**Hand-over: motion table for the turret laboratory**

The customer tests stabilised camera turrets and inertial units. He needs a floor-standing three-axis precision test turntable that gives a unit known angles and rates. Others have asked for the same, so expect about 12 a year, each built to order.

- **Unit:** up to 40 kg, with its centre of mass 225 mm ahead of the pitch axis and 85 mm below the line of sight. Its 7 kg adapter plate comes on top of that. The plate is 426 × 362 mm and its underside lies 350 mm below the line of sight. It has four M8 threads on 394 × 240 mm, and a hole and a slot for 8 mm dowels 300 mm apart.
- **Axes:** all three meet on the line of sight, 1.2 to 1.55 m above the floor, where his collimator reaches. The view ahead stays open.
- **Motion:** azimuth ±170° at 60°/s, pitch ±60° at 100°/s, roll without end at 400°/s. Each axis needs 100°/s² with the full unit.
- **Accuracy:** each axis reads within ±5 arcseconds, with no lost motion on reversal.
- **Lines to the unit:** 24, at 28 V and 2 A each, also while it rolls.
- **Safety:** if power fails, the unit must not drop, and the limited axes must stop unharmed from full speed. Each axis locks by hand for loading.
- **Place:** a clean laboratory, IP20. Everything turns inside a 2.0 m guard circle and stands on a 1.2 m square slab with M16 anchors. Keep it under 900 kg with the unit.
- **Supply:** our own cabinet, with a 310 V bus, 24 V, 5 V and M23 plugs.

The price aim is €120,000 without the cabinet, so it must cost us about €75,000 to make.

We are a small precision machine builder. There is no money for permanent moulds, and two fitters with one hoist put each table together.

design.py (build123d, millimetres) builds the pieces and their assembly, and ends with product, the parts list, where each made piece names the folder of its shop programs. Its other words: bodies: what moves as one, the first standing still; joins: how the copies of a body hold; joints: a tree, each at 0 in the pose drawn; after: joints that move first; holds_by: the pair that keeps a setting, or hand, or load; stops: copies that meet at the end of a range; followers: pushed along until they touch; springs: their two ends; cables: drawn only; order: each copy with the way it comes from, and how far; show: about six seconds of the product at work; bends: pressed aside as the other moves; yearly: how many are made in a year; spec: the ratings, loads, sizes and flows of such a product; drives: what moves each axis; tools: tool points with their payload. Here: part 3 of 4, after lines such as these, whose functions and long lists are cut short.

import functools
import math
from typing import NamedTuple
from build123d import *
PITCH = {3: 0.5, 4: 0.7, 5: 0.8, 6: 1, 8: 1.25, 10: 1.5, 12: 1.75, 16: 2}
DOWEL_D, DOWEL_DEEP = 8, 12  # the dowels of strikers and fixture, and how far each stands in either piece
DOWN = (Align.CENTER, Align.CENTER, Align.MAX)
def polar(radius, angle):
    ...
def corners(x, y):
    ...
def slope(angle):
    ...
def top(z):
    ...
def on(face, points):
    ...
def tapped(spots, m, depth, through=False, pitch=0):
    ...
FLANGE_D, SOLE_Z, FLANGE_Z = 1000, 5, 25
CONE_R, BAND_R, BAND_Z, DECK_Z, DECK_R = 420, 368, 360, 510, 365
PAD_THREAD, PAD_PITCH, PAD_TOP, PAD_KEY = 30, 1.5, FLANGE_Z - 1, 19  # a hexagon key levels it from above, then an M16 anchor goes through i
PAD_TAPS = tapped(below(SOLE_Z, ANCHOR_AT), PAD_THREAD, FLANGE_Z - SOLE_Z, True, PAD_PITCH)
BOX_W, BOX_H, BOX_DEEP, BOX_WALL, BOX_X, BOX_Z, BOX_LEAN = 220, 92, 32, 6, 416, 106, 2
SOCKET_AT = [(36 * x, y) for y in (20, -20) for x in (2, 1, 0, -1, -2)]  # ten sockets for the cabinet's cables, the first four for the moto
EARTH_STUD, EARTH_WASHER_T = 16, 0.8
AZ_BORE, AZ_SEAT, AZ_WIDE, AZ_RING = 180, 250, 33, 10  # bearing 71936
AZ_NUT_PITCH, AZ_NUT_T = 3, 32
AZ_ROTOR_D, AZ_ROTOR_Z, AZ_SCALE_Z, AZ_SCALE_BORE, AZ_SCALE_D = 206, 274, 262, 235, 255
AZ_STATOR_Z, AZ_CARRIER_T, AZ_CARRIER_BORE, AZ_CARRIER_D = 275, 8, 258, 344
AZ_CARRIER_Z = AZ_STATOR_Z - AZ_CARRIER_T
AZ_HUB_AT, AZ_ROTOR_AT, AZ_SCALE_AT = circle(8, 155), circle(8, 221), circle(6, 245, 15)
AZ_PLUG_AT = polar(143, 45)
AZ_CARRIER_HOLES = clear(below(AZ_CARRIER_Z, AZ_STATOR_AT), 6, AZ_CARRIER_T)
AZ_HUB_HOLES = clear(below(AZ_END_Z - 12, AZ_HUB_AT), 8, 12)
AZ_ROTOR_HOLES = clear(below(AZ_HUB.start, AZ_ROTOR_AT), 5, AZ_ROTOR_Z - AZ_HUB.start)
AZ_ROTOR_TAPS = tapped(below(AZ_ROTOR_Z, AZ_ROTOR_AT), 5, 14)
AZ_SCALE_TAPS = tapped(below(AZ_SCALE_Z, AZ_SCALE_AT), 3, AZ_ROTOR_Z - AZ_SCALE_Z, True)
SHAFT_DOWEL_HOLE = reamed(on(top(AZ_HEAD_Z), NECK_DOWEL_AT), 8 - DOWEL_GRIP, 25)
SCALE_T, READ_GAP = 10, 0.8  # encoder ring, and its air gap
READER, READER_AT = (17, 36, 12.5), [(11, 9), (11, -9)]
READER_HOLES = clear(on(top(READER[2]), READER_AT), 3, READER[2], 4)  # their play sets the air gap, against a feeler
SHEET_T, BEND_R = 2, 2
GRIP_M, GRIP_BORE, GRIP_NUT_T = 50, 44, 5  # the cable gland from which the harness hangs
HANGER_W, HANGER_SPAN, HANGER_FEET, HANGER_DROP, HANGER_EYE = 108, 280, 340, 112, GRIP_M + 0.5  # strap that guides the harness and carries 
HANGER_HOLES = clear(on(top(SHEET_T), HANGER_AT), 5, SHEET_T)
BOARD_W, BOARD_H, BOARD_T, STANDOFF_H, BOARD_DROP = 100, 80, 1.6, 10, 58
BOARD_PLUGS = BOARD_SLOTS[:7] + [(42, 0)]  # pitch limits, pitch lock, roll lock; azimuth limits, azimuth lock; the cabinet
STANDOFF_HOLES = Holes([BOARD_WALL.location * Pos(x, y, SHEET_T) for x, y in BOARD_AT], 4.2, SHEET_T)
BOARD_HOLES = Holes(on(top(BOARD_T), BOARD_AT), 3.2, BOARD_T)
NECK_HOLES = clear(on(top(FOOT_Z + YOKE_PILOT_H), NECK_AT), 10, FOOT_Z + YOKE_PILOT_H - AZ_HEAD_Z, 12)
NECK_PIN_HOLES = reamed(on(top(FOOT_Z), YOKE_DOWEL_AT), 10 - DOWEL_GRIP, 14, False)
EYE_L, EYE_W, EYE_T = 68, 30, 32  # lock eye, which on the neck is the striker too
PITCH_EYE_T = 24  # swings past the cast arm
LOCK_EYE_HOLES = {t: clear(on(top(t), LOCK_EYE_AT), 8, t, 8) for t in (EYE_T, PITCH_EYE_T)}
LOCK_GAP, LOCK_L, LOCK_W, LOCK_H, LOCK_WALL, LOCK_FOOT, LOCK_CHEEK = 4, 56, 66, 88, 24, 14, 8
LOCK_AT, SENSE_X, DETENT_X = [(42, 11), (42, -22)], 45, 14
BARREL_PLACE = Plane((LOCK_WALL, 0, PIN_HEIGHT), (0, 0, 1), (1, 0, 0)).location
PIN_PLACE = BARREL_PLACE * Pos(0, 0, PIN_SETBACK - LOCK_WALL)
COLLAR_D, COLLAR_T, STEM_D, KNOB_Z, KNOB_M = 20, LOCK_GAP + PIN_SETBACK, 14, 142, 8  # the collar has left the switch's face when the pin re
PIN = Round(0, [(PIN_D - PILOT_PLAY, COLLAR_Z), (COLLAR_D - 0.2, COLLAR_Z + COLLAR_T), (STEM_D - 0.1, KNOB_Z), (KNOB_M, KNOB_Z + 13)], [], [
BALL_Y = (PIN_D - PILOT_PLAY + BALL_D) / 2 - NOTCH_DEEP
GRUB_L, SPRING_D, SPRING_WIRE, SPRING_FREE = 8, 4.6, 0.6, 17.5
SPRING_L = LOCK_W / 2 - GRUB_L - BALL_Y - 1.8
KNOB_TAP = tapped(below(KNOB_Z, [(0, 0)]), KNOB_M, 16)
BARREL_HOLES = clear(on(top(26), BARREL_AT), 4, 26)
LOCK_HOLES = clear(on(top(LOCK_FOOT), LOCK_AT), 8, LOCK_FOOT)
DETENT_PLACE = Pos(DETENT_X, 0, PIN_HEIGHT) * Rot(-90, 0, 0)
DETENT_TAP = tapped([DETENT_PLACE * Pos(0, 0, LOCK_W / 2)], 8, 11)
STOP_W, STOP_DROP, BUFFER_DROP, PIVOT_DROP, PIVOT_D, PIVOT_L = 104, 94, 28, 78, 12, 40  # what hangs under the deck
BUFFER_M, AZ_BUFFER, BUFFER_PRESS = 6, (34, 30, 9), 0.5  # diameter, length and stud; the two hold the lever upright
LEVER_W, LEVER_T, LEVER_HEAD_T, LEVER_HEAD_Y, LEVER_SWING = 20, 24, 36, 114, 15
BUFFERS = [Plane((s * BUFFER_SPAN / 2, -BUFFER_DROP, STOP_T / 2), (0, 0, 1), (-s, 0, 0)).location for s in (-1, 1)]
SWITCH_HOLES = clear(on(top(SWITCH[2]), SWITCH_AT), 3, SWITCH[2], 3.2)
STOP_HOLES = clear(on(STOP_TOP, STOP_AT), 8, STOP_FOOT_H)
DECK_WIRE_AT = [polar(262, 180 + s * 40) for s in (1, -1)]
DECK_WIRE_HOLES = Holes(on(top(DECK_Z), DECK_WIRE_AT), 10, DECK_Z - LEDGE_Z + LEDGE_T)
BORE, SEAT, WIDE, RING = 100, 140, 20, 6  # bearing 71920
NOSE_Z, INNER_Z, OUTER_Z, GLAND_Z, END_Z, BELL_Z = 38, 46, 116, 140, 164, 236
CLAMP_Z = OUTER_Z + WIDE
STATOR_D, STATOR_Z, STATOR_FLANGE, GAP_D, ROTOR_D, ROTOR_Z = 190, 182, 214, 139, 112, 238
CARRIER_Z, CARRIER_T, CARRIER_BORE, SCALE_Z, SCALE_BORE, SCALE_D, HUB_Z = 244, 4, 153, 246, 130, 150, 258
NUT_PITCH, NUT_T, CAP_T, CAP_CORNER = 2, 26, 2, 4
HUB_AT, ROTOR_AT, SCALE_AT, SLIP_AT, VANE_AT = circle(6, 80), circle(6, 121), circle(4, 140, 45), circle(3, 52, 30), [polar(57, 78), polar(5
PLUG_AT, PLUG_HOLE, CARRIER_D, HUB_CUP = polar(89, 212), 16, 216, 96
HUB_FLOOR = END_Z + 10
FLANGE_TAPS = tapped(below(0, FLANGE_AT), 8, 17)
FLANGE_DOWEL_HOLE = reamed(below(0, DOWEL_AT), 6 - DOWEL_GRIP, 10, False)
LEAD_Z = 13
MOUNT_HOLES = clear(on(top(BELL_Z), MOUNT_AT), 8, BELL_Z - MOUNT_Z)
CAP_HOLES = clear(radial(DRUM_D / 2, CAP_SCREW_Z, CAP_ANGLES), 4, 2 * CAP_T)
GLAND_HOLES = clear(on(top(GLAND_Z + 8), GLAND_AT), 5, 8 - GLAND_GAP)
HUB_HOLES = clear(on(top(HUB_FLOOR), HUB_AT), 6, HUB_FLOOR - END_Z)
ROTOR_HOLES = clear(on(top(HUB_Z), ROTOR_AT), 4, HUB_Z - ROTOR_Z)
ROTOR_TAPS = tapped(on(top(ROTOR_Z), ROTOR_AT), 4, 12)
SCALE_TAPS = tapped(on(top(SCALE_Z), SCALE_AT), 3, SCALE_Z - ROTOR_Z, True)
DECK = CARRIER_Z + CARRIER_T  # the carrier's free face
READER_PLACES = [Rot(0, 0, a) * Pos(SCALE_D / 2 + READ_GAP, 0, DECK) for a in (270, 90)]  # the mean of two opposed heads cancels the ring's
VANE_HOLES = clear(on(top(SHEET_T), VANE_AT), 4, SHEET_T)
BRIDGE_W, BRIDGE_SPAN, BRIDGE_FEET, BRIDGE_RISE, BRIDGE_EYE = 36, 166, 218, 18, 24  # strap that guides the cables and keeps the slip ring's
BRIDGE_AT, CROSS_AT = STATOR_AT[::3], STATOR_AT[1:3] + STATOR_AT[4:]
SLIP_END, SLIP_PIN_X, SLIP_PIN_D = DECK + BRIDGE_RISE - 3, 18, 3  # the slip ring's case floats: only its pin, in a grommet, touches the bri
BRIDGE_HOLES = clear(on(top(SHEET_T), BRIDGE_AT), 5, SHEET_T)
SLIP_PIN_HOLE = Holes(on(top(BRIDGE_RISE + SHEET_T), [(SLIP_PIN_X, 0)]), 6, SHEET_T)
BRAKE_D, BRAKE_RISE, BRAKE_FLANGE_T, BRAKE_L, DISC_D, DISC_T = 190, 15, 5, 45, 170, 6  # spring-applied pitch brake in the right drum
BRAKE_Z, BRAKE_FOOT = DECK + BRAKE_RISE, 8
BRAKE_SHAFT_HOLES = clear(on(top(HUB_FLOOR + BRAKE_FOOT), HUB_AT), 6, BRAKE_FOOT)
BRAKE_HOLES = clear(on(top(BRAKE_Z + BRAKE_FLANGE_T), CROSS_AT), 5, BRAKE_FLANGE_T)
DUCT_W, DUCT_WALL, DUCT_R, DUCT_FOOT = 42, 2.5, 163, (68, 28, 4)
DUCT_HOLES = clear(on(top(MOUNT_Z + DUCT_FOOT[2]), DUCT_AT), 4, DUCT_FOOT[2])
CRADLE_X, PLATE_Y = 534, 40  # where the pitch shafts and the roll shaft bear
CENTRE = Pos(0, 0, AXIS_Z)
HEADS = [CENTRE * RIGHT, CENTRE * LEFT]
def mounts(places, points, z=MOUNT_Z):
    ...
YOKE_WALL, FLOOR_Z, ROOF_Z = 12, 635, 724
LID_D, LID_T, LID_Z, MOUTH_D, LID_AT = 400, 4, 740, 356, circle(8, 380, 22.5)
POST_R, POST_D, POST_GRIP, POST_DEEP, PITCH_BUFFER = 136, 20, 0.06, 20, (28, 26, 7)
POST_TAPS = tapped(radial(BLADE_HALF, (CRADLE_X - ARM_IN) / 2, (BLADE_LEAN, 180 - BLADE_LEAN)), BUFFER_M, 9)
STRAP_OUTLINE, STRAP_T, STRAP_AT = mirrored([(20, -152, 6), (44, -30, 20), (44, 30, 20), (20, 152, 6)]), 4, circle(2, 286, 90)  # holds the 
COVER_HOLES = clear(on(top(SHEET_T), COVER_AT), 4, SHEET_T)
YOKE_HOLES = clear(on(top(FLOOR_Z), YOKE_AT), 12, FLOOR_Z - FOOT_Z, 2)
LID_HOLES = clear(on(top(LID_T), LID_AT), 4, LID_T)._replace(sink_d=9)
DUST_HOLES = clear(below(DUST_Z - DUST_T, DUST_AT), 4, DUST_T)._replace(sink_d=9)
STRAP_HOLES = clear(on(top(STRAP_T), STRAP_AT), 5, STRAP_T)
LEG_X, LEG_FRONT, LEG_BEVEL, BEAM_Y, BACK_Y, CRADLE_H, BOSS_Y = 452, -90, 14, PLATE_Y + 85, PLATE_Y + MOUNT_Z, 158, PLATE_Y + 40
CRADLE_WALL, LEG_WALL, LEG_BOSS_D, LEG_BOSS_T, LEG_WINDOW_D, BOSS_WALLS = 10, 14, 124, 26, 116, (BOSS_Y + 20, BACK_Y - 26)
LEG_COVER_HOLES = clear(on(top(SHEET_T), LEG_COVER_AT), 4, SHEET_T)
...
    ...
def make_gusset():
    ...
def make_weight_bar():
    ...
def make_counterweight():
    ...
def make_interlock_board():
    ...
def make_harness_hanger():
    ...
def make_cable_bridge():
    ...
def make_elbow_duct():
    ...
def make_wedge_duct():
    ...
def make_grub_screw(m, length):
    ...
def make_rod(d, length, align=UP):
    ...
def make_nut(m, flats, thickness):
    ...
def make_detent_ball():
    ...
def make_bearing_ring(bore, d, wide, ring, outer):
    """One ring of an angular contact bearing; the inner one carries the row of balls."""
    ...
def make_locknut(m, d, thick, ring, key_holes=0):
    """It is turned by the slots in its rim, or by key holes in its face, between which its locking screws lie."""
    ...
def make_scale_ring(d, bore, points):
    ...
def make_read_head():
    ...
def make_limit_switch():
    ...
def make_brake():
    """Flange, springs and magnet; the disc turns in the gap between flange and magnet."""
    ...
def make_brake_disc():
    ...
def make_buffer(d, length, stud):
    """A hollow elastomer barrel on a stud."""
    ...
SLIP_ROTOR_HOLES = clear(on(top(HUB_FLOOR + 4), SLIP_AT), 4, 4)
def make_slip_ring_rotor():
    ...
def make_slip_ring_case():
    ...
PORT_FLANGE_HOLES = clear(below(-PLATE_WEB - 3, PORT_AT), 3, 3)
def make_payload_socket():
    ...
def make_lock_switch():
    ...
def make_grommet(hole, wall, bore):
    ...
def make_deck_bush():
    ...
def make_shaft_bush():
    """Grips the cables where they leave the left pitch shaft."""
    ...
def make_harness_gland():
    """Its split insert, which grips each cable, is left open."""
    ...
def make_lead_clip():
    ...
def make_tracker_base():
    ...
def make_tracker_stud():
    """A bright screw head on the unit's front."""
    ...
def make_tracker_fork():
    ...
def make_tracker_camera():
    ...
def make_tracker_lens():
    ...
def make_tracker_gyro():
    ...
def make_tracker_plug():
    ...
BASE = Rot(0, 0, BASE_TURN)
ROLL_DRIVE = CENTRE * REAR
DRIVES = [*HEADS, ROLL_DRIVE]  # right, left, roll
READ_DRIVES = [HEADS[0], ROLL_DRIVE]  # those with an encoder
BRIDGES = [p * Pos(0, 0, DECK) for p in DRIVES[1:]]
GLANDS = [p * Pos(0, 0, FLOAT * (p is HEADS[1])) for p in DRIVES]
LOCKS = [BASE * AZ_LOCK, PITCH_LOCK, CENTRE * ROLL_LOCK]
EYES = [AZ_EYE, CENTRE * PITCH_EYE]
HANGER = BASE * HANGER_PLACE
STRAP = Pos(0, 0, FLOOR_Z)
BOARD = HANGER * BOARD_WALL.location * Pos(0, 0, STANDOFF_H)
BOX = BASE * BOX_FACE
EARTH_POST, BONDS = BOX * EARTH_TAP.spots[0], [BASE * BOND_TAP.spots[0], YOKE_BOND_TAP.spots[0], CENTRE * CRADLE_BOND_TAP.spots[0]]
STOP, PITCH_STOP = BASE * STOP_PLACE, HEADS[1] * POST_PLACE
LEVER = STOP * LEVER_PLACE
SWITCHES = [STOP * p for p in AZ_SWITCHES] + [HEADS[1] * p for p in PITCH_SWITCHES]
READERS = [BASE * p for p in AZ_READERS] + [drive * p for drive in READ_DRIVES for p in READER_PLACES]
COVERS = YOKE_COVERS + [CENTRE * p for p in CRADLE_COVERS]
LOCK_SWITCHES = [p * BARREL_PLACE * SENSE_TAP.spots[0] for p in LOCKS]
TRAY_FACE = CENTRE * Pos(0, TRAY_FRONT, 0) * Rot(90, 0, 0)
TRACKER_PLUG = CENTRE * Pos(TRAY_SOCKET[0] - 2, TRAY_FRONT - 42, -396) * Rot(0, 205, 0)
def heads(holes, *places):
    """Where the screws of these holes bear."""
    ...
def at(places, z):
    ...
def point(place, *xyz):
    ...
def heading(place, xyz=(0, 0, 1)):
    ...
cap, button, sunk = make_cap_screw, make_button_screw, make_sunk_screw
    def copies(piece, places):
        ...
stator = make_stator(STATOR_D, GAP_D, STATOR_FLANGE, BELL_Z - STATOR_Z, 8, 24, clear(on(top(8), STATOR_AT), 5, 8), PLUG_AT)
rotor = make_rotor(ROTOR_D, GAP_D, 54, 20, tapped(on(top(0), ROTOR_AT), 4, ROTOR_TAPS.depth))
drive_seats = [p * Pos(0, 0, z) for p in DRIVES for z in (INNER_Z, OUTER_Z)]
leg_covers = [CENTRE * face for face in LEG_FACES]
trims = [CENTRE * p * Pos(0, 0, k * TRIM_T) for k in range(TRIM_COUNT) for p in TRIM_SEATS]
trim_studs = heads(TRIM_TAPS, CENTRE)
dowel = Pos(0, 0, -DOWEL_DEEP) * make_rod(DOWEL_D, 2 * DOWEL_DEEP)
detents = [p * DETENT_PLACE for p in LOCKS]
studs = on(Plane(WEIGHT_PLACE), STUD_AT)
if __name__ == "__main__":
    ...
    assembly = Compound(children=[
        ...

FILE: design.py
        *copies(cap(5, 30), heads(AZ_ROTOR_HOLES)),  # Azimuth rotor screw
        *copies(cap(8, 25), heads(AZ_HUB_HOLES)),  # Azimuth hub screw
        Pos(0, 0, AZ_SCALE_Z - SCALE_T) * make_scale_ring(AZ_SCALE_D, AZ_SCALE_BORE, AZ_SCALE_AT),  # Azimuth encoder ring-1
        *copies(cap(3, 16), at(AZ_SCALE_TAPS.spots, SCALE_T)),  # Azimuth ring screw
        BASE * make_azimuth_carrier(),  # Azimuth carrier-1
        *copies(cap(6, 30), heads(AZ_CARRIER_HOLES, BASE)),  # Azimuth stator screw
        *copies(make_read_head(), READERS),  # Read head
        *copies(cap(3, 12), heads(READER_HOLES, *READERS)),  # Read head screw
        HANGER * make_harness_hanger(),  # Harness hanger-1
        *copies(cap(5, 8), heads(HANGER_HOLES, HANGER)),  # Hanger screw
        HANGER * Pos(0, 0, HANGER_DROP + SHEET_T) * make_grommet(HANGER_EYE, SHEET_T, GRIP_BORE),  # Harness guide-1
        STRAP * Pos(0, 0, STRAP_T) * make_harness_gland(),  # Harness gland-1
        STRAP * Pos(0, 0, -GRIP_NUT_T) * make_nut(GRIP_M, 60, GRIP_NUT_T),  # Gland nut-1
        *copies(ring_piece(STANDOFF_HOLES.d, 3, STANDOFF_H), at(heads(STANDOFF_HOLES, HANGER), -SHEET_T)),  # Standoff
        BOARD * make_interlock_board(),  # Interlock board-1
        *copies(cap(3, 8), heads(BOARD_HOLES, BOARD)),  # Board screw
        STOP * make_stop_block(),  # Stop block-1
        *copies(cap(8, 35), heads(STOP_HOLES, STOP)),  # Stop screw
        *copies(make_buffer(*AZ_BUFFER), [STOP * p for p in BUFFERS]),  # Azimuth buffer
        LEVER * make_stop_lever(),  # Stop lever-1
        LEVER * Pos(0, 0, (LEVER_T - PIVOT_L) / 2) * make_rod(PIVOT_D, PIVOT_L),  # Lever pin-1
        *copies(make_limit_switch(), SWITCHES),  # Limit switch
        *copies(cap(3, 8), heads(SWITCH_HOLES, *SWITCHES)),  # Switch screw
        *copies(make_deck_bush(), heads(DECK_WIRE_HOLES, BASE) + heads(BEAM_WIRE_HOLE, CENTRE)),  # Deck bush
        *copies(make_lock_bracket(), LOCKS),  # Lock bracket
        *copies(cap(8, 30), heads(LOCK_HOLES, *LOCKS)),  # Lock screw
        *copies(make_lock_pin(), [p * PIN_PLACE for p in LOCKS]),  # Lock pin
        *copies(make_lock_barrel(), [p * BARREL_PLACE for p in LOCKS]),  # Lock barrel
        *copies(cap(4, 35), heads(BARREL_HOLES, *[p * BARREL_PLACE for p in LOCKS])),  # Barrel screw
        *copies(make_lock_knob(), [p * PIN_PLACE for p in LOCKS]),  # Lock knob
        *copies(make_detent_ball(), at(detents, BALL_Y)),  # Detent ball
        *copies(make_detent_spring(), at(detents, LOCK_W / 2 - GRUB_L - SPRING_L)),  # Detent spring
        *copies(make_grub_screw(DETENT_TAP.d, GRUB_L), at(detents, LOCK_W / 2)),  # Detent screw
        *copies(make_lock_switch(), LOCK_SWITCHES),  # Lock switch
        *copies(make_nut(5, 8, 2.5), LOCK_SWITCHES),  # Switch nut
        EYES[0] * make_azimuth_eye(),  # Azimuth eye-1
        *copies(cap(8, 40), heads(LOCK_EYE_HOLES[EYE_T], EYES[0])),  # Azimuth eye screw
        EYES[1] * make_pitch_eye(),  # Pitch eye-1
        *copies(cap(8, 30), heads(LOCK_EYE_HOLES[PITCH_EYE_T], EYES[1])),  # Pitch eye screw
        *copies(make_azimuth_eye(), [FACE * p for p in ROLL_EYES]),  # Roll eye
        *copies(cap(8, 35), heads(LOCK_EYE_HOLES[EYE_T], *[FACE * p for p in ROLL_EYES])),  # Roll eye screw
        make_neck(),  # Neck-1
        *copies(cap(10, 40), heads(NECK_HOLES)),  # Neck screw
        *copies(make_rod(8, 24), at(SHAFT_DOWEL_HOLE.spots, -12)),  # Neck dowel
        *copies(make_rod(10, 28), at(NECK_PIN_HOLES.spots, -NECK_PIN_HOLES.depth)),  # Yoke dowel
        make_yoke(),  # Yoke-1
        *copies(cap(12, 45), heads(YOKE_HOLES)),  # Yoke screw
        STRAP * make_harness_strap(),  # Harness strap-1
        *copies(cap(5, 12), heads(STRAP_HOLES, STRAP)),  # Strap screw
        Pos(0, 0, LID_Z) * make_yoke_lid(),  # Yoke lid-1
        *copies(sunk(4, 10), heads(LID_HOLES, Pos(0, 0, LID_Z))),  # Lid screw
        *copies(make_service_cover(), COVERS),  # Service cover
        *copies(button(4, 10), heads(COVER_HOLES, *COVERS)),  # Cover screw
        *copies(make_dust_ring(), HEADS),  # Dust ring
        *copies(sunk(4, 12), heads(DUST_HOLES, *HEADS)),  # Dust ring screw
        PITCH_STOP * make_pitch_stop(),  # Pitch stop-1
        *copies(make_buffer(*PITCH_BUFFER), heads(POST_TAPS, PITCH_STOP)),  # Pitch buffer
        *copies(make_drive_housing(), DRIVES),  # Drive housing
        *copies(cap(8, 80), heads(MOUNT_HOLES, *DRIVES)),  # Mount screw
        *copies(make_bearing_sleeve(), READ_DRIVES),  # Bearing sleeve
        HEADS[1] * make_floating_sleeve(),  # Floating sleeve-1
        *copies(make_bearing_ring(BORE, SEAT, WIDE, RING, True), drive_seats),  # Bearing outer
        *copies(make_bearing_ring(BORE, SEAT, WIDE, RING, False), drive_seats),  # Bearing inner
        *copies(make_outer_spacer(), DRIVES),  # Outer spacer
        *copies(make_inner_spacer(), DRIVES),  # Inner spacer
        *copies(make_gland(), GLANDS),  # Gland
        *copies(cap(5, 20), heads(GLAND_HOLES, *GLANDS)),  # Gland screw
        *copies(make_drive_shaft(), DRIVES),  # Drive shaft
        *copies(make_locknut(BORE, 130, NUT_T, RING, 6), at(DRIVES, CLAMP_Z)),  # Locknut
        *copies(stator, at(DRIVES, BELL_Z)),  # Stator
        *copies(rotor, at(DRIVES, ROTOR_Z)),  # Rotor
        *copies(make_rotor_hub(), DRIVES),  # Rotor hub
        *copies(cap(4, 30), heads(ROTOR_HOLES, *DRIVES)),  # Rotor screw
        *copies(cap(6, 20), heads(HUB_HOLES, *DRIVES[1:])),  # Hub screw
        HEADS[0] * make_brake_shaft(),  # Brake shaft-1
        *copies(cap(6, 30), heads(BRAKE_SHAFT_HOLES, HEADS[0])),  # Brake shaft screw
        *copies(make_scale_ring(SCALE_D, SCALE_BORE, SCALE_AT), at(READ_DRIVES, SCALE_Z)),  # Encoder ring
        *copies(cap(3, 16), at(heads(SCALE_TAPS, *READ_DRIVES), SCALE_T)),  # Ring screw
        *copies(make_sensor_carrier(), DRIVES),  # Sensor carrier
        *copies(cap(5, 25), mounts(HEADS[:1], BRIDGE_AT, DECK) + mounts(DRIVES[1:], CROSS_AT, DECK)),  # Stator screw
        *copies(ring_piece(10, 5.3, BRAKE_RISE), mounts(HEADS[:1], CROSS_AT, DECK)),  # Brake spacer
        HEADS[0] * make_brake(),  # Brake-1
        HEADS[0] * make_brake_disc(),  # Brake disc-1
        *copies(cap(5, 45), heads(BRAKE_HOLES, HEADS[0])),  # Brake screw
        *copies(make_cable_bridge(), BRIDGES),  # Cable bridge
        *copies(cap(5, 25), heads(BRIDGE_HOLES, *BRIDGES)),  # Bridge screw
        HEADS[1] * make_shaft_bush(),  # Shaft bush-1
        BRIDGES[0] * Pos(0, 0, BRIDGE_RISE + SHEET_T) * make_grommet(BRIDGE_EYE, SHEET_T, 20),  # Bridge grommet-1
        HEADS[1] * Pos(0, 0, HUB_Z) * make_limit_vane(),  # Limit vane-1
        *copies(cap(4, 8), heads(VANE_HOLES, HEADS[1] * Pos(0, 0, HUB_Z))),  # Vane screw
        ROLL_DRIVE * make_slip_ring_rotor(),  # Slip ring rotor-1
        ROLL_DRIVE * make_slip_ring_case(),  # Slip ring case-1
        *copies(cap(4, 10), heads(SLIP_ROTOR_HOLES, ROLL_DRIVE)),  # Slip rotor screw
        BRIDGES[1] * SLIP_PIN_HOLE.spots[0] * make_grommet(SLIP_PIN_HOLE.d, SHEET_T, SLIP_PIN_D - 0.2),  # Slip grommet-1
        *copies(make_drum_cap(), DRIVES),  # Drum cap
        *copies(button(4, 10), heads(CAP_HOLES, *DRIVES)),  # Cap screw
        *copies(make_elbow_duct(), READ_DRIVES),  # Elbow duct
        HEADS[1] * make_wedge_duct(),  # Wedge duct-1
        *copies(cap(4, 12), heads(DUCT_HOLES, *DRIVES)),  # Duct screw
        *copies(make_rod(6, 20), at(heads(FLANGE_DOWEL_HOLE, *DRIVES), -FLANGE_DOWEL_HOLE.depth)),  # Flange dowel
        CENTRE * make_cradle(),  # Cradle-1
        *copies(cap(8, 40), at(heads(FLANGE_TAPS, *HEADS), LEG_BOSS_T)),  # Leg screw
        *copies(make_leg_cover(), leg_covers),  # Leg cover
        *copies(button(4, 10), heads(LEG_COVER_HOLES, *leg_covers)),  # Leg cover screw
        CENTRE * STRIKER_PLACE * make_pitch_striker(),  # Pitch striker-1
        *copies(cap(8, 25), heads(STRIKER_HOLES, CENTRE * STRIKER_PLACE)),  # Striker screw
        CENTRE * HEEL_PLACE * make_rear_striker(),  # Rear striker-1
        *copies(cap(8, 30), heads(HEEL_HOLES, CENTRE * HEEL_PLACE)),  # Rear striker screw
        *copies(dowel, [CENTRE * spot for spot in STRIKER_PINS] + heads(HEEL_PIN_SEAT, CENTRE)),  # Striker dowel
        CENTRE * INDEX_PLACE * make_index_block(),  # Index block-1
        *copies(cap(6, 20), heads(INDEX_HOLES, CENTRE * INDEX_PLACE)),  # Index screw
        CENTRE * KEEL_PLACE * make_keel_weight(),  # Keel weight-1
        *copies(cap(6, 30), heads(KEEL_HOLES, CENTRE * KEEL_PLACE)),  # Keel screw
        *copies(make_trim_weight(), trims),  # Trim weight
        *copies(make_rod(TRIM_TAPS.d, TRIM_STUD_L, DOWN), at(trim_studs, TRIM_STUD_L - TRIM_TAPS.depth)),  # Trim stud
        *copies(ring_piece(20, 10.5, 2), at(trim_studs, TRIM_COUNT * TRIM_T)),  # Trim washer
        *copies(make_nut(TRIM_TAPS.d, 16, 8.4), at(trim_studs, TRIM_COUNT * TRIM_T + 2)),  # Trim nut
        *copies(make_grub_screw(FRONT_TRIM_TAPS.d, 10), heads(FRONT_TRIM_TAPS, CENTRE)),  # Trim plug
        FACE * make_faceplate(),  # Faceplate-1
        *copies(cap(8, 30), heads(PLATE_HOLES, FACE)),  # Faceplate screw
        *copies(make_payload_socket(), [FACE * p for p in PORTS]),  # Payload socket
        *copies(cap(3, 16), heads(PORT_FLANGE_HOLES, *[FACE * p for p in PORTS])),  # Socket screw
        *copies(make_lead_clip(), [FACE * p for p in CLIPS]),  # Lead clip
        *copies(cap(3, 8), heads(CLIP_HOLE, *[FACE * p for p in CLIPS])),  # Clip screw
        FACE * make_upright(),  # Upright-1
        *copies(cap(10, 35), heads(UPRIGHT_HOLES, FACE)),  # Upright screw
        *copies(dowel, heads(UPRIGHT_PIN_SEATS, FACE)),  # Upright dowel
        *copies(dowel, heads(SHELF_PIN_SEATS, SHELF_PLACE) + heads(TRAY_PIN_SEATS, SHELF_PLACE)),  # Shelf dowel
        SHELF_PLACE * make_shelf(),  # Shelf-1
        *copies(cap(8, 40), heads(UPRIGHT_SHELF_HOLES, FACE)),  # Shelf screw
        *copies(make_gusset(), GUSSETS),  # Gusset
        *copies(cap(6, 25), heads(SHELF_GUSSET_HOLES, SHELF_PLACE)),  # Gusset top screw
        *copies(cap(6, 40), heads(UPRIGHT_GUSSET_HOLES, FACE)),  # Gusset back screw
        *copies(make_rod(12, STUD_L, DOWN), at(studs, STUD_L - POST_H - 22)),  # Weight stud
        *copies(make_weight_bar(), [WEIGHT_PLACE * Pos(s * STUD_X, 0, -POST_H) for s in (1, -1)]),  # Weight bar
        WEIGHT_PLACE * make_counterweight(),  # Counterweight-1
        *copies(ring_piece(24, 13, 2.5), at(studs, WEIGHT_T)),  # Weight washer
        *copies(make_nut(12, 18, 10.8), at(studs, WEIGHT_T + 2.5)),  # Weight nut
        CENTRE * make_tracker_base(),  # Tracker base-1
        CENTRE * make_tracker_fork(),  # Tracker fork-1
        CENTRE * make_tracker_camera(),  # Tracker camera-1
        CENTRE * Pos(0, CAMERA_FRONT + 12, 0) * Rot(90, 0, 0) * make_tracker_lens(),  # Tracker lens-1
        CENTRE * Pos(0, GIMBAL_Y - 10, TRAY_Z) * make_tracker_gyro(),  # Tracker gyro-1
        *copies(make_tracker_stud(), [TRAY_FACE * Pos(x, -305) for x in (-142, 0, 142)] + [TRAY_FACE * Pos(TRAY_SOCKET[0] + x, TRAY_SOCKET[2] + y, 3) for x, y in corners(12, 12)]),  # Tracker stud
        TRACKER_PLUG * make_tracker_plug(),  # Tracker plug-1
        *copies(cap(8, 35), heads(TRAY_HOLES, SHELF_PLACE)),  # Tray screw
    ])


# ================================================================ harness
def cable(d, *legs, finish="black rubber"):
    """A cable through the corners of its legs, each (body, place, corners), with bends of a little over three diameters."""
    way = [(body, Vector(point(place, *p))) for body, place, points in legs for p in points]
    through = [(*way[0], (way[1][1] - way[0][1]).normalized())]
    for (_, a), (body, b), (_, c) in zip(way, way[1:], way[2:]):
        into, out = (b - a).normalized(), (c - b).normalized()
        run = 3.3 * d * slope(into.get_angle(out) / 2)
        through += [(body, b - into * run, into), (body, b + out * run, out)] if run > 1 else [(body, b, (into + out).normalized())]
    through.append((*way[-1], (way[-1][1] - way[-2][1]).normalized()))
    return {"d": d, "finish": finish, "through": [[body, [round(v, 2) for v in p], [round(v, 4) for v in t]] for body, p, t in through]}


WORLD, POWER, SIGNAL, GREY, EARTH = Pos(), "orange rubber", "green rubber", "grey rubber", "#a8c020 plastic"
RUN_Z, ARM_X, LOOP_Z, LEG_RUN, BEAM_RUN = 676, 635, 290, 478, BACK_Y - 43  # the middle of beam and arm, the loop under a drum cap, the middle of leg and back
HANGER_Z, SAG_Z, READ_Z = AZ_CARRIER_Z - HANGER_DROP, 50, 6
UPPER, LOWER = 2, -5  # the two layers of the bundle in the left arm


def from_socket(k, x=0, y=0):
    u, v = SOCKET_AT[k]
    return "base", BOX, [(u + x, v + y, BOX_DEEP - 14), (u + x, v + y, -70)]


def from_board(k, *way):
    return "base", BOARD, [(*BOARD_PLUGS[k], BOARD_T + 6), (*BOARD_PLUGS[k], 34), *way]


def down_from_board(k):
    return from_board(k, (BOARD_PLUGS[k][0], -160, 34))


def at_bond(k, x=0):
    """Between a frame's earth screw and the room over it."""
    return [(x, 0, 6 + EARTH_WASHER_T), (x, 0, (70, RUN_Z - FLOOR_Z + 14, BEAM_RUN - BEAM_Y - CRADLE_WALL)[k])]


def up_the_bore(x, y):
    """From the slack loop under the hanger, loose through its guide, and up the hollow shaft to the gland."""
    return [("base", WORLD, [(x, y, SAG_Z + 2 * x), (x, y, HANGER_Z)]), ("yoke", WORLD, [(x, y, FLOOR_Z + STRAP_T)])]


def along_the_yoke(side, lane, lift):
    return "yoke", WORLD, [(side * (505 - lift), side * lane, RUN_Z + lift), (side * (ARM_X - lift), side * lane, 900)]


def up_the_arm(side, lane, lift=0):
    x, y = side * (6.5 - lift), side * lane
    return [*up_the_bore(x, y), ("yoke", WORLD, [(x, y, RUN_Z + lift)]), along_the_yoke(side, lane, lift)]


def through_elbow(body, drive, lane, start):
    """From the hollow casting through the duct and the cap's port."""
    return body, drive, [(lane, -DUCT_R, start), (lane, 3 - DUCT_R, 238), (lane, -116, 259)]

def through_wedge(lane, lift):
    return "yoke", HEADS[1], [(lane, lift - DUCT_R, ARM_X - CRADLE_X - lift), (lane, lift - DUCT_R, 186), (lane, lift - 122, 257)]


def to_right_drum(lane):
    return [*up_the_arm(1, lane), through_elbow("yoke", HEADS[0], lane, ARM_X - CRADLE_X)]


def to_left_drum(lane, lift):
    return [*up_the_arm(-1, lane, lift), through_wedge(lane, lift)]


def into_cradle(lane, lift, x, y, z):
    """Through the left pitch shaft, where it twists between grommet and bush, and along the leg to the beam, at height z."""
    return [("yoke", HEADS[1], [(lane, lift - 108, LOOP_Z - lift), (x, y, LOOP_Z - lift), (x, y, 250)]),
            ("cradle", HEADS[1], [(x, y, 10), (x, y, LEG_RUN - CRADLE_X - x)]), ("cradle", CENTRE, [(x - LEG_RUN, BEAM_RUN, z)])]


def to_roll_drum(lane, lift, x, y, z):
    return [*to_left_drum(lane, lift), *into_cradle(lane, lift, x, y, z), through_elbow("cradle", ROLL_DRIVE, z, BEAM_RUN - PLATE_Y)]


def to_stator(body, drive):
    return body, drive, [(-24, -92, LOOP_Z - 6), (*PLUG_AT, LOOP_Z - 6), (*PLUG_AT, CARRIER_Z + 12)]


def to_reader(body, drive, k):
    """The far head's lead runs round inside the cap."""
    return [(body, drive, [(*polar(117, a), DECK + READ_Z) for a in range(-60, 91, 30)] * k), (body, drive * READER_PLACES[k], [(READER[0], 0, READ_Z)])]


def to_slip_ring(x):
    return "cradle", ROLL_DRIVE, [(x, -50, LOOP_Z + 2), (x, 0, LOOP_Z + 2), (x, 0, SLIP_END)]


def azimuth_reader(k, *way):
    return cable(4, from_socket(5, 3 - 6 * k), ("base", BASE, way), ("base", READERS[k], [(READER[0] + 26, 0, 60), (READER[0] + 26, 0, READ_Z), (READER[0], 0, READ_Z)]), finish=SIGNAL)


def pitch_limit(k):
    s = 1 - 2 * k
    return cable(3, down_from_board(k), *to_left_drum(13 * s, LOWER), ("yoke", HEADS[1], [(32 * s, -108, 272), (66 * s, -30, 272)]),
                 ("yoke", SWITCHES[2 + k], [(-12, 0, 32), (-12, 0, 4), (0, 0, 4)]))


def azimuth_limit(k, *way):
    return cable(3, from_board(4 + k), ("base", BASE, [*way, (*DECK_WIRE_AT[k], 340), (*DECK_WIRE_AT[k], DECK_Z + 14)]), ("base", SWITCHES[k], [(-44, 0, 4), (0, 0, 4)]), finish="#8a1c1c plastic")


def payload_lead(k):
    """Out of the roll shaft's flange, and along the back of the faceplate, under the tip of the lock pin."""
    flange, clipped = -PLATE_T - LEAD_Z, -PLATE_T - CLIP_H / 2
    way = [(CLIP_R - 30, clipped), (CLIP_R + 20, clipped), (238, flange), (273, flange), (273, -PLATE_WEB - 9)]
    return cable(4, ("table", FACE * Rot(0, 0, 180 * k), [(2.5, 0, -PLATE_T - HUB_FLOOR + 6), (2.5, 0, flange), (110, 0, flange)]), ("table", FACE * Rot(0, 0, 30 + 180 * k), [(r, 0, z) for r, z in way]))


# Supply rails, all from the control cabinet, which has a breaker for each. Sockets 1 to 4 have 8 ways: three phases, earth, the thermistor pair and a brake pair. The others have 19.
#   Socket 1: 310 V bus, 12 A rated and 30 A peak for 1 s, the azimuth amplifier to its stator, 4 x 1.5 mm2.
#   Sockets 2, 3 and 4: 310 V bus, each 4 A rated and 11 A peak for 1 s, an amplifier each to the right, the left and the roll stator, 4 x 0.5 mm2.
#   Socket 2 also: 24 V, 2 A (5 A for 0.3 s to open), the right amplifier's brake output to the pitch brake, 2 x 0.5 mm2.
#   Socket 5: 24 V, 1 A, to the interlock board and its fuse; back come the limit chain, the lock chain and the state of each of the seven relays (13 ways).
#   Sockets 6, 7 and 8: 5 V, 0.5 A each, the BiSS inputs to the two read heads of azimuth, pitch and roll (12 ways each).
#   Sockets 9 and 10: 28 V, 2 A a way, the test bench through the slip ring to a faceplate socket each (12 ways, screen and earth).
# Stop button, gate and either chain cut the drives in two channels: the amplifiers ramp down, then their torque is cut and contactors close the windings through
# resistors, as they do without power. That stills roll in about 2 s and azimuth in about 1 s; the gate stays locked until all axes stand.
# The pitch brake is shut by its springs unless both pitch amplifiers hold the cradle, so also while the pin is pulled. It holds 1.6 times the worst case, 148 N m with a bare faceplate and six trim plates a side behind.
# The switches and their chains are one channel; the second is the amplifiers' own limit on angle and following error. The controller compares each relay's state
# with the encoders and with its chain, latches a trip, and then lets the axis creep back under a key switch.
# Earth: 6 mm2 from the post to the pedestal's own screw, and 4 mm2 on to those of yoke and cradle; the ring lugs, on bare metal under the toothed washers, aren't drawn
# The cables in the azimuth bore and the left pitch shaft are torsion cables for 360 degrees a metre to each side, laid untwisted at mid-travel. In azimuth only the
# gland grips them: they twist over the 0.9 m down to the sockets, 200 degrees a metre at most, and draw the length that they need from their loop.
# Ties hold the bundles at each bulkhead and service window of yoke and cradle; they aren't drawn
CABLES = [
    cable(9, from_socket(0), ("base", BASE, [(*AZ_PLUG_AT, 132), (*AZ_PLUG_AT, AZ_STATOR_Z - 12)]), finish=POWER),
    cable(7, from_socket(1, -3), *to_right_drum(-11), ("yoke", HEADS[0], [(-48, -76, DECK + 5), (PLUG_AT[0] + 5, PLUG_AT[1] - 5, DECK + 5)]), finish=POWER),
    cable(4, from_socket(1, 4), *to_right_drum(-5), ("yoke", HEADS[0], [(-5, -116, BRAKE_Z + 21), (-5, -BRAKE_D / 2, BRAKE_Z + 21)]), finish=POWER),
    cable(7, from_socket(2), *to_left_drum(-13, UPPER), to_stator("yoke", HEADS[1]), finish=POWER),
    cable(7, from_socket(3), *to_roll_drum(-5, UPPER, -5, -3.5, -13), to_stator("cradle", ROLL_DRIVE), finish=POWER),
    cable(6, from_socket(8), *to_roll_drum(2.5, UPPER, 2, -6, -5.5), to_slip_ring(-3.5), finish=GREY),
    cable(6, from_socket(9), *to_roll_drum(9.5, UPPER, 6.5, -1.5, 1), to_slip_ring(3.5), finish=GREY),
    *[payload_lead(k) for k in (0, 1)],
    azimuth_reader(0, (172, 40, 100)),
    azimuth_reader(1, (-172, 110, 120)),
    *[cable(4, from_socket(6, 3 - 6 * k), *to_right_drum(2 + 7 * k), *to_reader("yoke", HEADS[0], k), finish=SIGNAL) for k in (0, 1)],
    *[cable(4, from_socket(7, 3 - 6 * k), *to_roll_drum(5 * k - 8.5, LOWER, 3.5 * k - 6.5, 3 * k + 3.5, 5.5 * k + 7), *to_reader("cradle", ROLL_DRIVE, k), finish=SIGNAL) for k in (0, 1)],
    cable(7, from_socket(4), ("base", BOARD, [(150, -40, 48), (*BOARD_PLUGS[7], 48), (*BOARD_PLUGS[7], BOARD_T + 6)]), finish=GREY),
    cable(4, ("base", EARTH_POST, [(0, 0, -EARTH_STUD), (0, 0, -36)]), ("base", BASE, [(330, -54, 100)]), ("base", BONDS[0], at_bond(0, 2.5)[::-1]), finish=EARTH),
    cable(4, ("base", BONDS[0], at_bond(0, -2.5)), ("base", BASE, [(190, -20, SAG_Z + 20)]), *up_the_bore(14, 0), ("yoke", WORLD, [(14, 0, RUN_Z + 14)]), ("yoke", BONDS[1], at_bond(1, 2.5)[::-1]), finish=EARTH),
    cable(4, ("yoke", BONDS[1], at_bond(1, -2.5)), along_the_yoke(-1, 7.5, LOWER), through_wedge(7.5, LOWER), *into_cradle(7.5, LOWER, 5.5, 5, 20), ("cradle", BONDS[2], at_bond(2)[::-1]), finish=EARTH),
    azimuth_limit(0, (-60, -190, 280)),
    azimuth_limit(1, (-30, -200, 262), (-215, -110, 262)),
    cable(3, from_board(6), ("base", BASE, [(215, -130, 290), (270, 0, 340)]), ("base", LOCKS[0], [(SENSE_X, 0, -90)]), ("base", LOCK_SWITCHES[0], [(0, 0, 14)])),
    *[pitch_limit(k) for k in (0, 1)],
    cable(3, down_from_board(2), *up_the_arm(1, 15), ("yoke", CENTRE, [(615, 70, -190), (607, 104, -60), (607, 98, 0)]), ("yoke", LOCK_SWITCHES[1], [(0, 0, 14)])),
    cable(3, down_from_board(3), *to_left_drum(2, LOWER), *into_cradle(2, LOWER, 1.5, 7, BEAM_WIRE_Z),
          ("cradle", CENTRE, [(ROLL_LOCK_X, BEAM_RUN, BEAM_WIRE_Z), (ROLL_LOCK_X, BEAM_Y - 18, BEAM_WIRE_Z)]), ("cradle", LOCKS[2], [(SENSE_X, 0, -40)]), ("cradle", LOCK_SWITCHES[2], [(0, 0, 14)])),
    cable(7, ("table", CENTRE, [(TRAY_SOCKET[0], TRAY_FRONT - 16, TRAY_SOCKET[2]), (TRAY_SOCKET[0], TRAY_FRONT - 42, TRAY_SOCKET[2])]), ("table", TRACKER_PLUG, [(0, 0, -14), (0, 0, 0)])),
]


# ================================================================ product
def made(name, material, finish, **more):
    return name, {"folder": name.lower().replace(" ", "_"), "material": material, "finish": finish, **more}


def unit(name, sold_as, material, finish, grams, **more):
    return name, {"bought": sold_as, "material": material, "finish": finish, "grams": grams, **more}


def thread(male, d, pitch, z0, z1, place=WORLD):
    return {"male": male, "d": d, "pitch": pitch, "from": point(place, 0, 0, z0), "to": point(place, 0, 0, z1)}


def threads(holes, place=WORLD):
    return [thread(False, holes.d, holes.pitch, 0, -holes.depth, place * spot) for spot in holes.spots]


def of(name, count=1, which=0):
    """The names of the copies in one set of a piece."""
    return [f"{name}-{which * count + k + 1}" for k in range(count)]


def put(names, way, travel):
    return {"put": names, "from": list(way), "travel": travel}


def each(name, spots, travel, first=0):
    """One step for each copy that goes in along its own axis."""
    return [put([f"{name}-{first + k + 1}"], heading(spot), travel) for k, spot in enumerate(spots)]


def back(way):
    return [-v for v in way]


ABOVE, BELOW, FRONT, BEHIND = (0, 0, 1), (0, 0, -1), (0, -1, 0), (0, 1, 0)
WHITE, BLACK, ALLOY, IRON, CAST = "white paint", "blackened steel", "aluminium 6061-T6", "cast iron", "aluminium A356"
SHAFT_STEEL, STEEL, MILD, SHEET = "alloy steel 42CrMo4", "steel C45", "mild steel S235", "aluminium 5052-H32"
AZ_BEARING, BEARING = "angular contact ball bearing 71936 AC P4, 180 x 250 x 33", "angular contact ball bearing 71920 AC P4, 100 x 140 x 20"
AZ_MOTOR, MOTOR = "frameless torque motor 310 x 90, 310 V, 180 Nm rated, 450 Nm peak", "frameless torque motor 190 x 62, 310 V, 40 Nm rated, 110 Nm peak"
SLIP_RING, TRACKER = "capsule slip ring, 30 ways of 2 A", "electro-optical tracker, the unit under test"
BRAKE = "flat spring-applied brake 190 x 45, 240 Nm, 24 V 45 W, opened by over-excitation"
SCREWS = {  # class 12.9, or 10.9 with button and countersunk heads; all but those of covers and payload go in with threadlocker
    "ISO4762 M3x8": ["Board", "Switch", "Clip"], "ISO4762 M3x12": ["Read head"], "ISO4762 M3x16": ["Azimuth ring", "Ring", "Socket"],
    "ISO4762 M4x8": ["Vane"], "ISO4762 M4x10": ["Slip rotor"], "ISO4762 M4x12": ["Duct"], "ISO4762 M4x30": ["Rotor"], "ISO4762 M4x35": ["Barrel"],
    "ISO4762 M5x8": ["Hanger"], "ISO4762 M5x12": ["Strap"], "ISO4762 M5x20": ["Gland"], "ISO4762 M5x25": ["Stator", "Bridge"], "ISO4762 M5x30": ["Azimuth rotor"], "ISO4762 M5x35": ["Box"], "ISO4762 M5x45": ["Brake"],
    "ISO4762 M6x10": ["Earth"], "ISO4762 M6x20": ["Hub", "Index"], "ISO4762 M6x25": ["Gusset top"], "ISO4762 M6x30": ["Azimuth stator", "Brake shaft", "Keel"], "ISO4762 M6x40": ["Gusset back"],
    "ISO4762 M8x25": ["Azimuth gland", "Azimuth hub", "Striker"], "ISO4762 M8x30": ["Faceplate", "Lock", "Pitch eye", "Rear striker"], "ISO4762 M8x35": ["Roll eye", "Stop", "Tray"],
    "ISO4762 M8x40": ["Azimuth eye", "Leg", "Shelf"], "ISO4762 M8x80": ["Mount"], "ISO4762 M10x35": ["Housing", "Upright"], "ISO4762 M10x40": ["Neck"], "ISO4762 M12x45": ["Yoke"],
    "ISO7380 M4x10": ["Cover", "Cap", "Leg cover"], "ISO7380 M5x12": ["Hatch"], "ISO10642 M4x10": ["Lid"], "ISO10642 M4x12": ["Dust ring"], "ISO4026 M8x8": ["Detent"],
}
PIECES = dict([
    made("Pedestal", IRON, WHITE, threads=threads(PAD_TAPS)), made("Levelling pad", STEEL, WHITE, threads=[thread(True, PAD_THREAD, PAD_PITCH, SOLE_Z + 3, PAD_TOP)]),
    made("Hatch", "steel DC01", WHITE), made("Connector box", ALLOY, WHITE), made("Azimuth housing", IRON, WHITE), made("Azimuth shaft", SHAFT_STEEL, "steel"),
    made("Azimuth outer spacer", STEEL, "steel"), made("Azimuth inner spacer", STEEL, "steel"), made("Azimuth gland", STEEL, BLACK), made("Azimuth hub", STEEL, BLACK),
    made("Azimuth carrier", ALLOY, "aluminium"), made("Harness hanger", "steel DC01", "zinc steel"), made("Interlock board", "FR4", "green plastic"),
    made("Stop block", STEEL, "#4a5040 paint"), made("Stop lever", STEEL, "#4a5040 paint"), made("Pitch stop", STEEL, WHITE), made("Roll eye", STEEL, BLACK, folder="azimuth_eye"),
    made("Bearing sleeve", STEEL, "steel"), made("Floating sleeve", STEEL, "steel"), made("Brake shaft", STEEL, BLACK),
    made("Lock bracket", STEEL, "#6c7468 paint"), made("Lock barrel", STEEL, BLACK), made("Azimuth eye", STEEL, BLACK), made("Pitch eye", STEEL, BLACK),
    made("Lock pin", SHAFT_STEEL, "steel", threads=[thread(True, KNOB_M, PITCH[KNOB_M], KNOB_Z + 3, PIN.outside[-1][1])]), made("Lock knob", STEEL, BLACK, threads=threads(KNOB_TAP)),
    made("Detent spring", "spring steel", "steel"), made("Neck", CAST, WHITE), made("Yoke", CAST, WHITE), made("Harness strap", SHEET, "aluminium"), made("Yoke lid", SHEET, WHITE), made("Service cover", SHEET, WHITE),
    made("Dust ring", ALLOY, WHITE), made("Drive housing", ALLOY, WHITE), made("Drive shaft", SHAFT_STEEL, BLACK), made("Outer spacer", STEEL, "steel"), made("Inner spacer", STEEL, "steel"),
    made("Gland", STEEL, BLACK), made("Rotor hub", STEEL, BLACK), made("Sensor carrier", ALLOY, "aluminium"), made("Cable bridge", "steel DC01", "zinc steel"),
    made("Limit vane", "steel DC01", "zinc steel"), made("Drum cap", "aluminium 3003-H14", WHITE), made("Elbow duct", "PA12", "black plastic"), made("Wedge duct", "PA12", "black plastic"),
    made("Cradle", CAST, WHITE), made("Leg cover", SHEET, WHITE), made("Pitch striker", STEEL, BLACK), made("Rear striker", STEEL, BLACK), made("Index block", STEEL, BLACK), made("Trim weight", MILD, BLACK), made("Keel weight", MILD, "#39402f paint"),
    made("Faceplate", "aluminium 7075-T6", "aluminium"), made("Upright", ALLOY, "aluminium", threads=threads(STUD_TAPS)), made("Shelf", ALLOY, "aluminium"), made("Gusset", ALLOY, "aluminium"),
    made("Weight bar", ALLOY, "aluminium"), made("Counterweight", MILD, BLACK),
    unit("Lifting eye", "eye bolt DIN 580 M16, shank cut to 19", "stainless steel 304", "steel", 280, threads=[thread(True, 16, PITCH[16], 0, SOLE_Z + 1 - FLANGE_Z)]),
    unit("Panel socket", "circular power socket M23 with M20 thread, 8 ways, 630 V 30 A, keyed to its own plug", "brass C360", "nickel", 55, threads=[thread(True, 20, 1.5, 0, -BOX_WALL)]),
    unit("Signal socket", "circular signal socket M23 with M20 thread, 19 ways, 125 V 7 A, keyed to its own plug", "brass C360", "nickel", 55, threads=[thread(True, 20, 1.5, 0, -BOX_WALL)]),
    unit("Earth post", "earth binding post M8", "brass C360", "nickel", 50, threads=[thread(True, 8, PITCH[8], 0, -EARTH_STUD)]),
    unit("Earth post washer", "toothed lock washer DIN 6798 A M8", "spring steel", "zinc steel", 0.6), unit("Earth screw washer", "toothed lock washer DIN 6798 A M6", "spring steel", "zinc steel", 0.3),
    unit("Azimuth bearing outer", AZ_BEARING, "bearing steel 100Cr6", "steel", 1900), unit("Azimuth bearing inner", AZ_BEARING, "bearing steel 100Cr6", "steel", 2300),
    unit("Bearing outer", BEARING, "bearing steel 100Cr6", "steel", 380), unit("Bearing inner", BEARING, "bearing steel 100Cr6", "steel", 420),
    unit("Azimuth locknut", "precision locknut KMT 36 with locking pins, M180 x 3", STEEL, BLACK, 2400, threads=[thread(False, AZ_BORE, AZ_NUT_PITCH, 0, AZ_NUT_T)]),
    unit("Locknut", "precision locknut M100 x 2, 130 x 26, with key holes and locking screws in its face", STEEL, BLACK, 1000, threads=[thread(False, BORE, NUT_PITCH, 0, NUT_T)]),
    unit("Azimuth stator", AZ_MOTOR, "electrical steel M270-35A", "copper", 17000),
    unit("Azimuth rotor", AZ_MOTOR, STEEL, "nickel", 7800, threads=threads(tapped(on(top(0), AZ_ROTOR_AT), 5, AZ_ROTOR_TAPS.depth))),
    unit("Stator", MOTOR, "electrical steel M270-35A", "copper", 5200), unit("Rotor", MOTOR, STEEL, "nickel", 2000, threads=threads(tapped(on(top(0), ROTOR_AT), 4, ROTOR_TAPS.depth))),
    unit("Azimuth encoder ring", "absolute angle encoder ring 255, 26 bit", "stainless steel 304", "steel", 540),
    unit("Encoder ring", "absolute angle encoder ring 150, 26 bit", "stainless steel 304", "steel", 300),
    unit("Read head", "absolute encoder read head, BiSS, 5 V 250 mA", ALLOY, "black paint", 18),
    unit("Limit switch", "flat inductive limit switch 28 x 18 x 8, range 4 mm, PNP, normally closed, 24 V 200 mA", "PBT-GF30", "#2a3328 plastic", 12),
    unit("Lock switch", "inductive switch M5, range 1.5 mm, PNP, normally open, 24 V 200 mA", "stainless steel 304", "steel", 5, threads=[thread(True, 5, 0.5, 14, -12.5)]),
    unit("Switch nut", "lock nut M5 x 0.5", "brass C360", "nickel", 1, threads=[thread(False, 5, 0.5, 0, 2.5)]),
    unit("Azimuth buffer", "elastomer profile damper 34 x 30 with M6 stud, 48 J in 14 mm", "TPE", "black rubber", 25, threads=[thread(True, BUFFER_M, PITCH[BUFFER_M], 0, -AZ_BUFFER[2])]),
    unit("Pitch buffer", "elastomer profile damper 28 x 26 with M6 stud, 29 J in 12 mm", "TPE", "#d4d6d0 plastic", 15, threads=[thread(True, BUFFER_M, PITCH[BUFFER_M], 0, -PITCH_BUFFER[2])]),
    unit("Brake", BRAKE, STEEL, "zinc steel", 7100), unit("Brake disc", BRAKE, "phenolic laminate", "#5a4a3a plastic", 300), unit("Brake spacer", "spacer sleeve 10 x 5.3 x 15", STEEL, "zinc steel", 7),
    unit("Harness gland", "split cable gland M50 x 1.5 with a multi-hole insert", "PA66", "black plastic", 60, threads=[thread(True, GRIP_M, 1.5, 0, -12)]),
    unit("Gland nut", "split gland nut M50 x 1.5", "PA66", "black plastic", 7, threads=[thread(False, GRIP_M, 1.5, 0, GRIP_NUT_T)]),
    unit("Lead clip", "P-clip for a 4 mm cable", "PA66", "black plastic", 1), unit("Bridge grommet", "grommet 24 x 20", "rubber EPDM", "black rubber", 2),
    unit("Deck bush", "cable bush for a 10 mm hole and a 3 mm cable", "rubber EPDM", "black rubber", 1),
    unit("Harness guide", "smooth split grommet 50 x 44", "TPU", "black rubber", 6), unit("Slip grommet", "grommet 6 x 2.8", "rubber EPDM", "black rubber", 0.5),
    unit("Shaft bush", "split cable bush for a 30 mm bore; its multi-hole insert grips each cable", "rubber EPDM", "black rubber", 12),
    unit("Slip ring rotor", SLIP_RING, ALLOY, "aluminium", 110), unit("Slip ring case", SLIP_RING, ALLOY, "black paint", 170),
    unit("Payload socket", "square-flange circular socket, keyed, 12 ways of 2 A", ALLOY, "#3c4c70 paint", 35),
    unit("Tracker base", TRACKER, ALLOY, "black paint", 7000, threads=threads(TRAY_TAPS)),  # payload like the rest, but it takes the screws, so its mass counts on top of the 40 kg
    unit("Tracker fork", TRACKER, ALLOY, "black paint", 19000, prop=True),
    unit("Tracker camera", TRACKER, ALLOY, "black paint", 7000, prop=True), unit("Tracker lens", TRACKER, "glass", "#1c1020 plastic", 30, prop=True),
    unit("Tracker gyro", TRACKER, ALLOY, "dark grey paint", 1200, prop=True), unit("Tracker stud", TRACKER, "stainless steel 304", "steel", 1, prop=True),
    unit("Tracker plug", "circular cable plug of the unit under test", ALLOY, "black paint", 45, prop=True),
    ("Standoff", {"bought": "STANDOFF M3x10"}), ("Detent ball", {"bought": "BALL 5"}), ("Neck dowel", {"bought": "ISO2338 8x24"}), ("Yoke dowel", {"bought": "ISO2338 10x28"}),
    ("Flange dowel", {"bought": "ISO2338 6x20"}), ("Earth nut", {"bought": "ISO4032 M8"}), ("Lever pin", {"bought": f"ISO2338 {PIVOT_D}x{PIVOT_L}"}),
    *[(f"{use} dowel", {"bought": f"ISO2338 {DOWEL_D}x{2 * DOWEL_DEEP}"}) for use in ("Striker", "Upright", "Shelf")],
    *[(f"Trim {name}", {"bought": size}) for name, size in (("stud", f"ROD M10x{TRIM_STUD_L}"), ("washer", "ISO7089 M10"), ("nut", "ISO4032 M10"))],
    ("Trim plug", {"bought": "ISO4026 M10x10", "finish": WHITE}),
    *[(f"Weight {name}", {"bought": size, "finish": "chrome"}) for name, size in (("stud", f"ROD M12x{STUD_L}"), ("washer", "ISO7089 M12"), ("nut", "ISO4032 M12"))],
    *[(f"{use} screw", {"bought": size}) for size, uses in SCREWS.items() for use in uses],
])


def sets(which, *counted):
    return [name for piece, count in counted for name in of(piece, count, which)]


SLEEVES = ("Bearing sleeve-1", "Floating sleeve-1", "Bearing sleeve-2")
STATOR_SCREWS = [of("Stator screw", 10)[a:b] for a, b in ((0, 2), (2, 6), (6, 10))]


def drive_case(k):
    """What stands still in drive k."""
    own = sets(k - 1, ("Cable bridge", 1), ("Bridge screw", 2)) if k else sets(0, ("Brake", 1), ("Brake spacer", 4), ("Brake screw", 4))
    return [SLEEVES[k], *STATOR_SCREWS[k], *own, *sets(k, ("Drive housing", 1), ("Mount screw", 6), ("Bearing outer", 2), ("Outer spacer", 1), ("Gland", 1), ("Gland screw", 6), ("Stator", 1),
                                                       ("Sensor carrier", 1), ("Drum cap", 1), ("Cap screw", 4), ("Duct screw", 2))]


def drive_core(k):
    """What turns in drive k."""
    own = of("Hub screw", 6, k - 1) if k else sets(0, ("Brake shaft", 1), ("Brake shaft screw", 6), ("Brake disc", 1))
    return own + sets(k, ("Drive shaft", 1), ("Bearing inner", 2), ("Inner spacer", 1), ("Locknut", 1), ("Rotor", 1), ("Rotor hub", 1), ("Rotor screw", 6), ("Flange dowel", 1))


def drive_steps(k):
    """The shaft stands in the housing first: it centres the inner spacer, and each bearing is pushed on by both rings."""
    out, mine = heading(DRIVES[k]), lambda name, count=1: of(name, count, k)
    ring, (inner, outer) = k // 2, zip(mine("Bearing inner", 2), mine("Bearing outer", 2))
    encoder = [put(of("Encoder ring", 1, ring), out, 30), put(of("Ring screw", 4, ring), out, 30), put(of("Read head", 2, 1 + ring), out, 30), put(of("Read head screw", 4, 1 + ring), out, 30)]
    limits = [put(of("Limit switch", 2, 1), out, 30), put(of("Switch screw", 4, 1), out, 30), put(["Limit vane-1"], out, 30), put(of("Vane screw", 2), out, 30)]
    slip_ring = [put(["Slip ring rotor-1", "Slip ring case-1"], out, 110), put(of("Slip rotor screw", 3), out, 110)]
    bridge = [put(of("Cable bridge", 1, k - 1), out, 30), put(of("Bridge screw", 2, k - 1), out, 50)]
    hub = [put(of("Hub screw", 6, k - 1), out, 120)] if k else [put(["Brake shaft-1"], out, 100), put(of("Brake shaft screw", 6), out, 120)]
    last = ([*encoder, put(of("Brake spacer", 4), out, 20), put(["Brake-1", "Brake disc-1"], out, 30), put(of("Brake screw", 4), out, 80)],
            [*limits, *bridge, put(["Bridge grommet-1"], out, 15), put(["Shaft bush-1"], back(out), 30)],
            [*encoder, *slip_ring, *bridge, put(["Slip grommet-1"], out, 15)])
    return {"group": f"drive {k + 1}", "steps": [
        {"put": mine("Drive housing")}, put([SLEEVES[k]], out, 200), put(mine("Drive shaft"), back(out), 130),
        put(list(inner), out, 200), put(mine("Outer spacer"), out, 180), put(mine("Inner spacer"), out, 180), put(list(outer), out, 130),
        put(mine("Locknut"), out, 110), put(mine("Gland"), out, 110), put(mine("Gland screw", 6), out, 120), put(mine("Stator"), out, 60),
        {"group": f"rotor {k + 1}", "steps": [{"put": mine("Rotor hub")}, put(mine("Rotor"), back(out), 145), put(mine("Rotor screw", 6), out, 40)]},
        put([f"@rotor {k + 1}"], out, 160), *hub, put(mine("Sensor carrier"), out, 40), put(STATOR_SCREWS[k], out, 60), *last[k], put(mine("Flange dowel"), back(out), 40)]}


def duct_steps(k, duct):
    return [put([duct], heading(DRIVES[k], (0, -1, 0)), 20), put(of("Duct screw", 2, k), heading(DRIVES[k]), 120)]


def cap_steps(k):
    return [put(of("Drum cap", 1, k), heading(DRIVES[k]), 120), *each("Cap screw", heads(CAP_HOLES, DRIVES[k]), 20, 4 * k)]


def lock_steps(k):
    out, up, side, mine = heading(LOCKS[k], (1, 0, 0)), heading(LOCKS[k]), heading(LOCKS[k] * DETENT_PLACE), lambda name, count=1: of(name, count, k)
    return [put(mine("Lock bracket"), up, 40), put(mine("Lock screw", 2), up, 100), put(mine("Lock pin"), out, 60),
            {"group": f"barrel {k + 1}", "steps": [{"put": mine("Lock barrel")}, put(mine("Lock switch"), back(up), 30), put(mine("Switch nut"), back(up), 20)]},
            put([f"@barrel {k + 1}"], out, 140), put(mine("Barrel screw", 2), out, 110), put(mine("Lock knob"), out, 30),
            put(mine("Detent ball"), side, 35), put(mine("Detent spring"), side, 35), put(mine("Detent screw"), side, 15)]


BOX_OUT, BOARD_OUT = heading(BOX), heading(BOARD)
ORDER = [
    {"put": ["Pedestal-1"]}, put(of("Levelling pad", 5), BELOW, 30), put(of("Lifting eye", 4), ABOVE, 30), put(["Earth screw washer-1"], BELOW, 20), put(["Earth screw-1"], BELOW, 20),
    {"group": "azimuth drive", "steps": [
        {"put": ["Azimuth housing-1"]},
        {"group": "spindle", "steps": [  # its nut is tightened and locked in the open
            {"put": ["Azimuth shaft-1"]}, put(["Azimuth gland-1"], BELOW, 170), put(["Azimuth bearing inner-2", "Azimuth bearing outer-2"], BELOW, 150), put(["Azimuth inner spacer-1"], BELOW, 120),
            put(["Azimuth outer spacer-1"], BELOW, 120), put(["Azimuth bearing inner-1", "Azimuth bearing outer-1"], BELOW, 80), put(["Azimuth locknut-1"], BELOW, 45)]},
        put(["@spindle"], ABOVE, 160), put(of("Azimuth gland screw", 8), ABOVE, 100), put(["Azimuth stator-1"], BELOW, 100),
        {"group": "azimuth rotor", "steps": [{"put": ["Azimuth hub-1"]}, put(["Azimuth rotor-1"], ABOVE, 190), put(of("Azimuth rotor screw", 8), BELOW, 40)]},
        put(["@azimuth rotor"], BELOW, 190), put(of("Azimuth hub screw", 8), BELOW, 130), put(["Azimuth carrier-1"], BELOW, 30), put(of("Azimuth stator screw", 8), BELOW, 50),
        put(["Azimuth encoder ring-1"], BELOW, 20), put(of("Azimuth ring screw", 6), BELOW, 25), put(of("Read head", 2), BELOW, 30), put(of("Read head screw", 4), BELOW, 25),
        {"group": "hanger", "steps": [{"put": ["Harness hanger-1"]}, put(of("Standoff", 4), back(BOARD_OUT), 20), put(["Harness guide-1"], BELOW, 20),
                                      put(["Interlock board-1"], BOARD_OUT, 30), put(of("Board screw", 4), BOARD_OUT, 15)]},
        put(["@hanger"], BELOW, 30), put(of("Hanger screw", 4), heading(HANGER), 12)]},
    put(["@azimuth drive"], ABOVE, 380), put(of("Housing screw", 8), ABOVE, 45), put(["Neck dowel-1"], ABOVE, 30),
    {"group": "neck", "steps": [{"put": ["Neck-1"]}, put(["Azimuth eye-1"], (1, 0, 0), 20), put(of("Azimuth eye screw", 2), (1, 0, 0), 50), put(of("Yoke dowel", 2), ABOVE, 30)]},
    put(["@neck"], ABOVE, 90), put(of("Neck screw", 8), ABOVE, 60),
    {"group": "stop", "steps": [{"put": ["Stop block-1"]}, *each("Azimuth buffer", [STOP * p for p in BUFFERS], 12), put(["Stop lever-1"], ABOVE, 115), put(["Lever pin-1"], back(heading(STOP)), 45),
                                *each("Limit switch", SWITCHES[:2], 15), *each("Switch screw", heads(SWITCH_HOLES, *SWITCHES[:2]), 15)]},
    put(["@stop"], ABOVE, 200), put(of("Stop screw", 2), ABOVE, 80), put(of("Deck bush", 2), ABOVE, 20), *lock_steps(0),
    put(["Yoke-1"], ABOVE, 40), put(of("Yoke screw", 12), ABOVE, 160), put(["Earth screw washer-2"], ABOVE, 120), put(["Earth screw-2"], ABOVE, 130),
    {"group": "strap", "steps": [{"put": ["Harness strap-1"]}, put(["Harness gland-1"], ABOVE, 20), put(["Gland nut-1"], BELOW, 20)]},
    put(["@strap"], ABOVE, 130), put(of("Strap screw", 2), ABOVE, 130),
    *[step for k, head in enumerate(HEADS) for step in (put(of("Dust ring", 1, k), back(heading(head)), 20), put(of("Dust ring screw", 4, k), back(heading(head)), 20))],
    put(["Pitch stop-1"], (1, 0, 0), 30), *each("Pitch buffer", heads(POST_TAPS, PITCH_STOP), 12), drive_steps(2),
    {"group": "cradle", "steps": [
        {"put": ["Cradle-1"]}, put(["@drive 3"], BEHIND, 210), put(of("Mount screw", 6, 2), BEHIND, 100), *duct_steps(2, "Elbow duct-2"),
        put(["Pitch eye-1"], (1, 0, 0), 20), put(of("Pitch eye screw", 2), (1, 0, 0), 50), put(["Earth screw washer-3"], BEHIND, 90), put(["Earth screw-3"], BEHIND, 90),
        put(["Deck bush-3"], FRONT, 20), *lock_steps(2), put(["Striker dowel-3"], (-1, 0, 0), 20), put(["Rear striker-1"], (-1, 0, 0), 20), put(of("Rear striker screw", 2), (-1, 0, 0), 50),
        put(["Keel weight-1"], BELOW, 20), *each("Keel screw", heads(KEEL_HOLES, KEEL_PLACE), 40), put(of("Trim stud", 4), BEHIND, 30), put(of("Trim plug", 4), FRONT, 15)]},
    put(["@cradle"], ABOVE, 300), drive_steps(0), drive_steps(1),
    *[step for k, head in enumerate(HEADS) for step in (
        put([f"@drive {k + 1}"], heading(head), 210), put(of("Mount screw", 6, k), heading(head), 100), put(of("Leg screw", 6, k), back(heading(head)), 110),
        put(of("Leg cover", 1, k), heading(LEG_FACES[k]), 20), put(of("Leg cover screw", 4, k), heading(LEG_FACES[k]), 20))],
    *duct_steps(0, "Elbow duct-1"), *duct_steps(1, "Wedge duct-1"), *lock_steps(1),
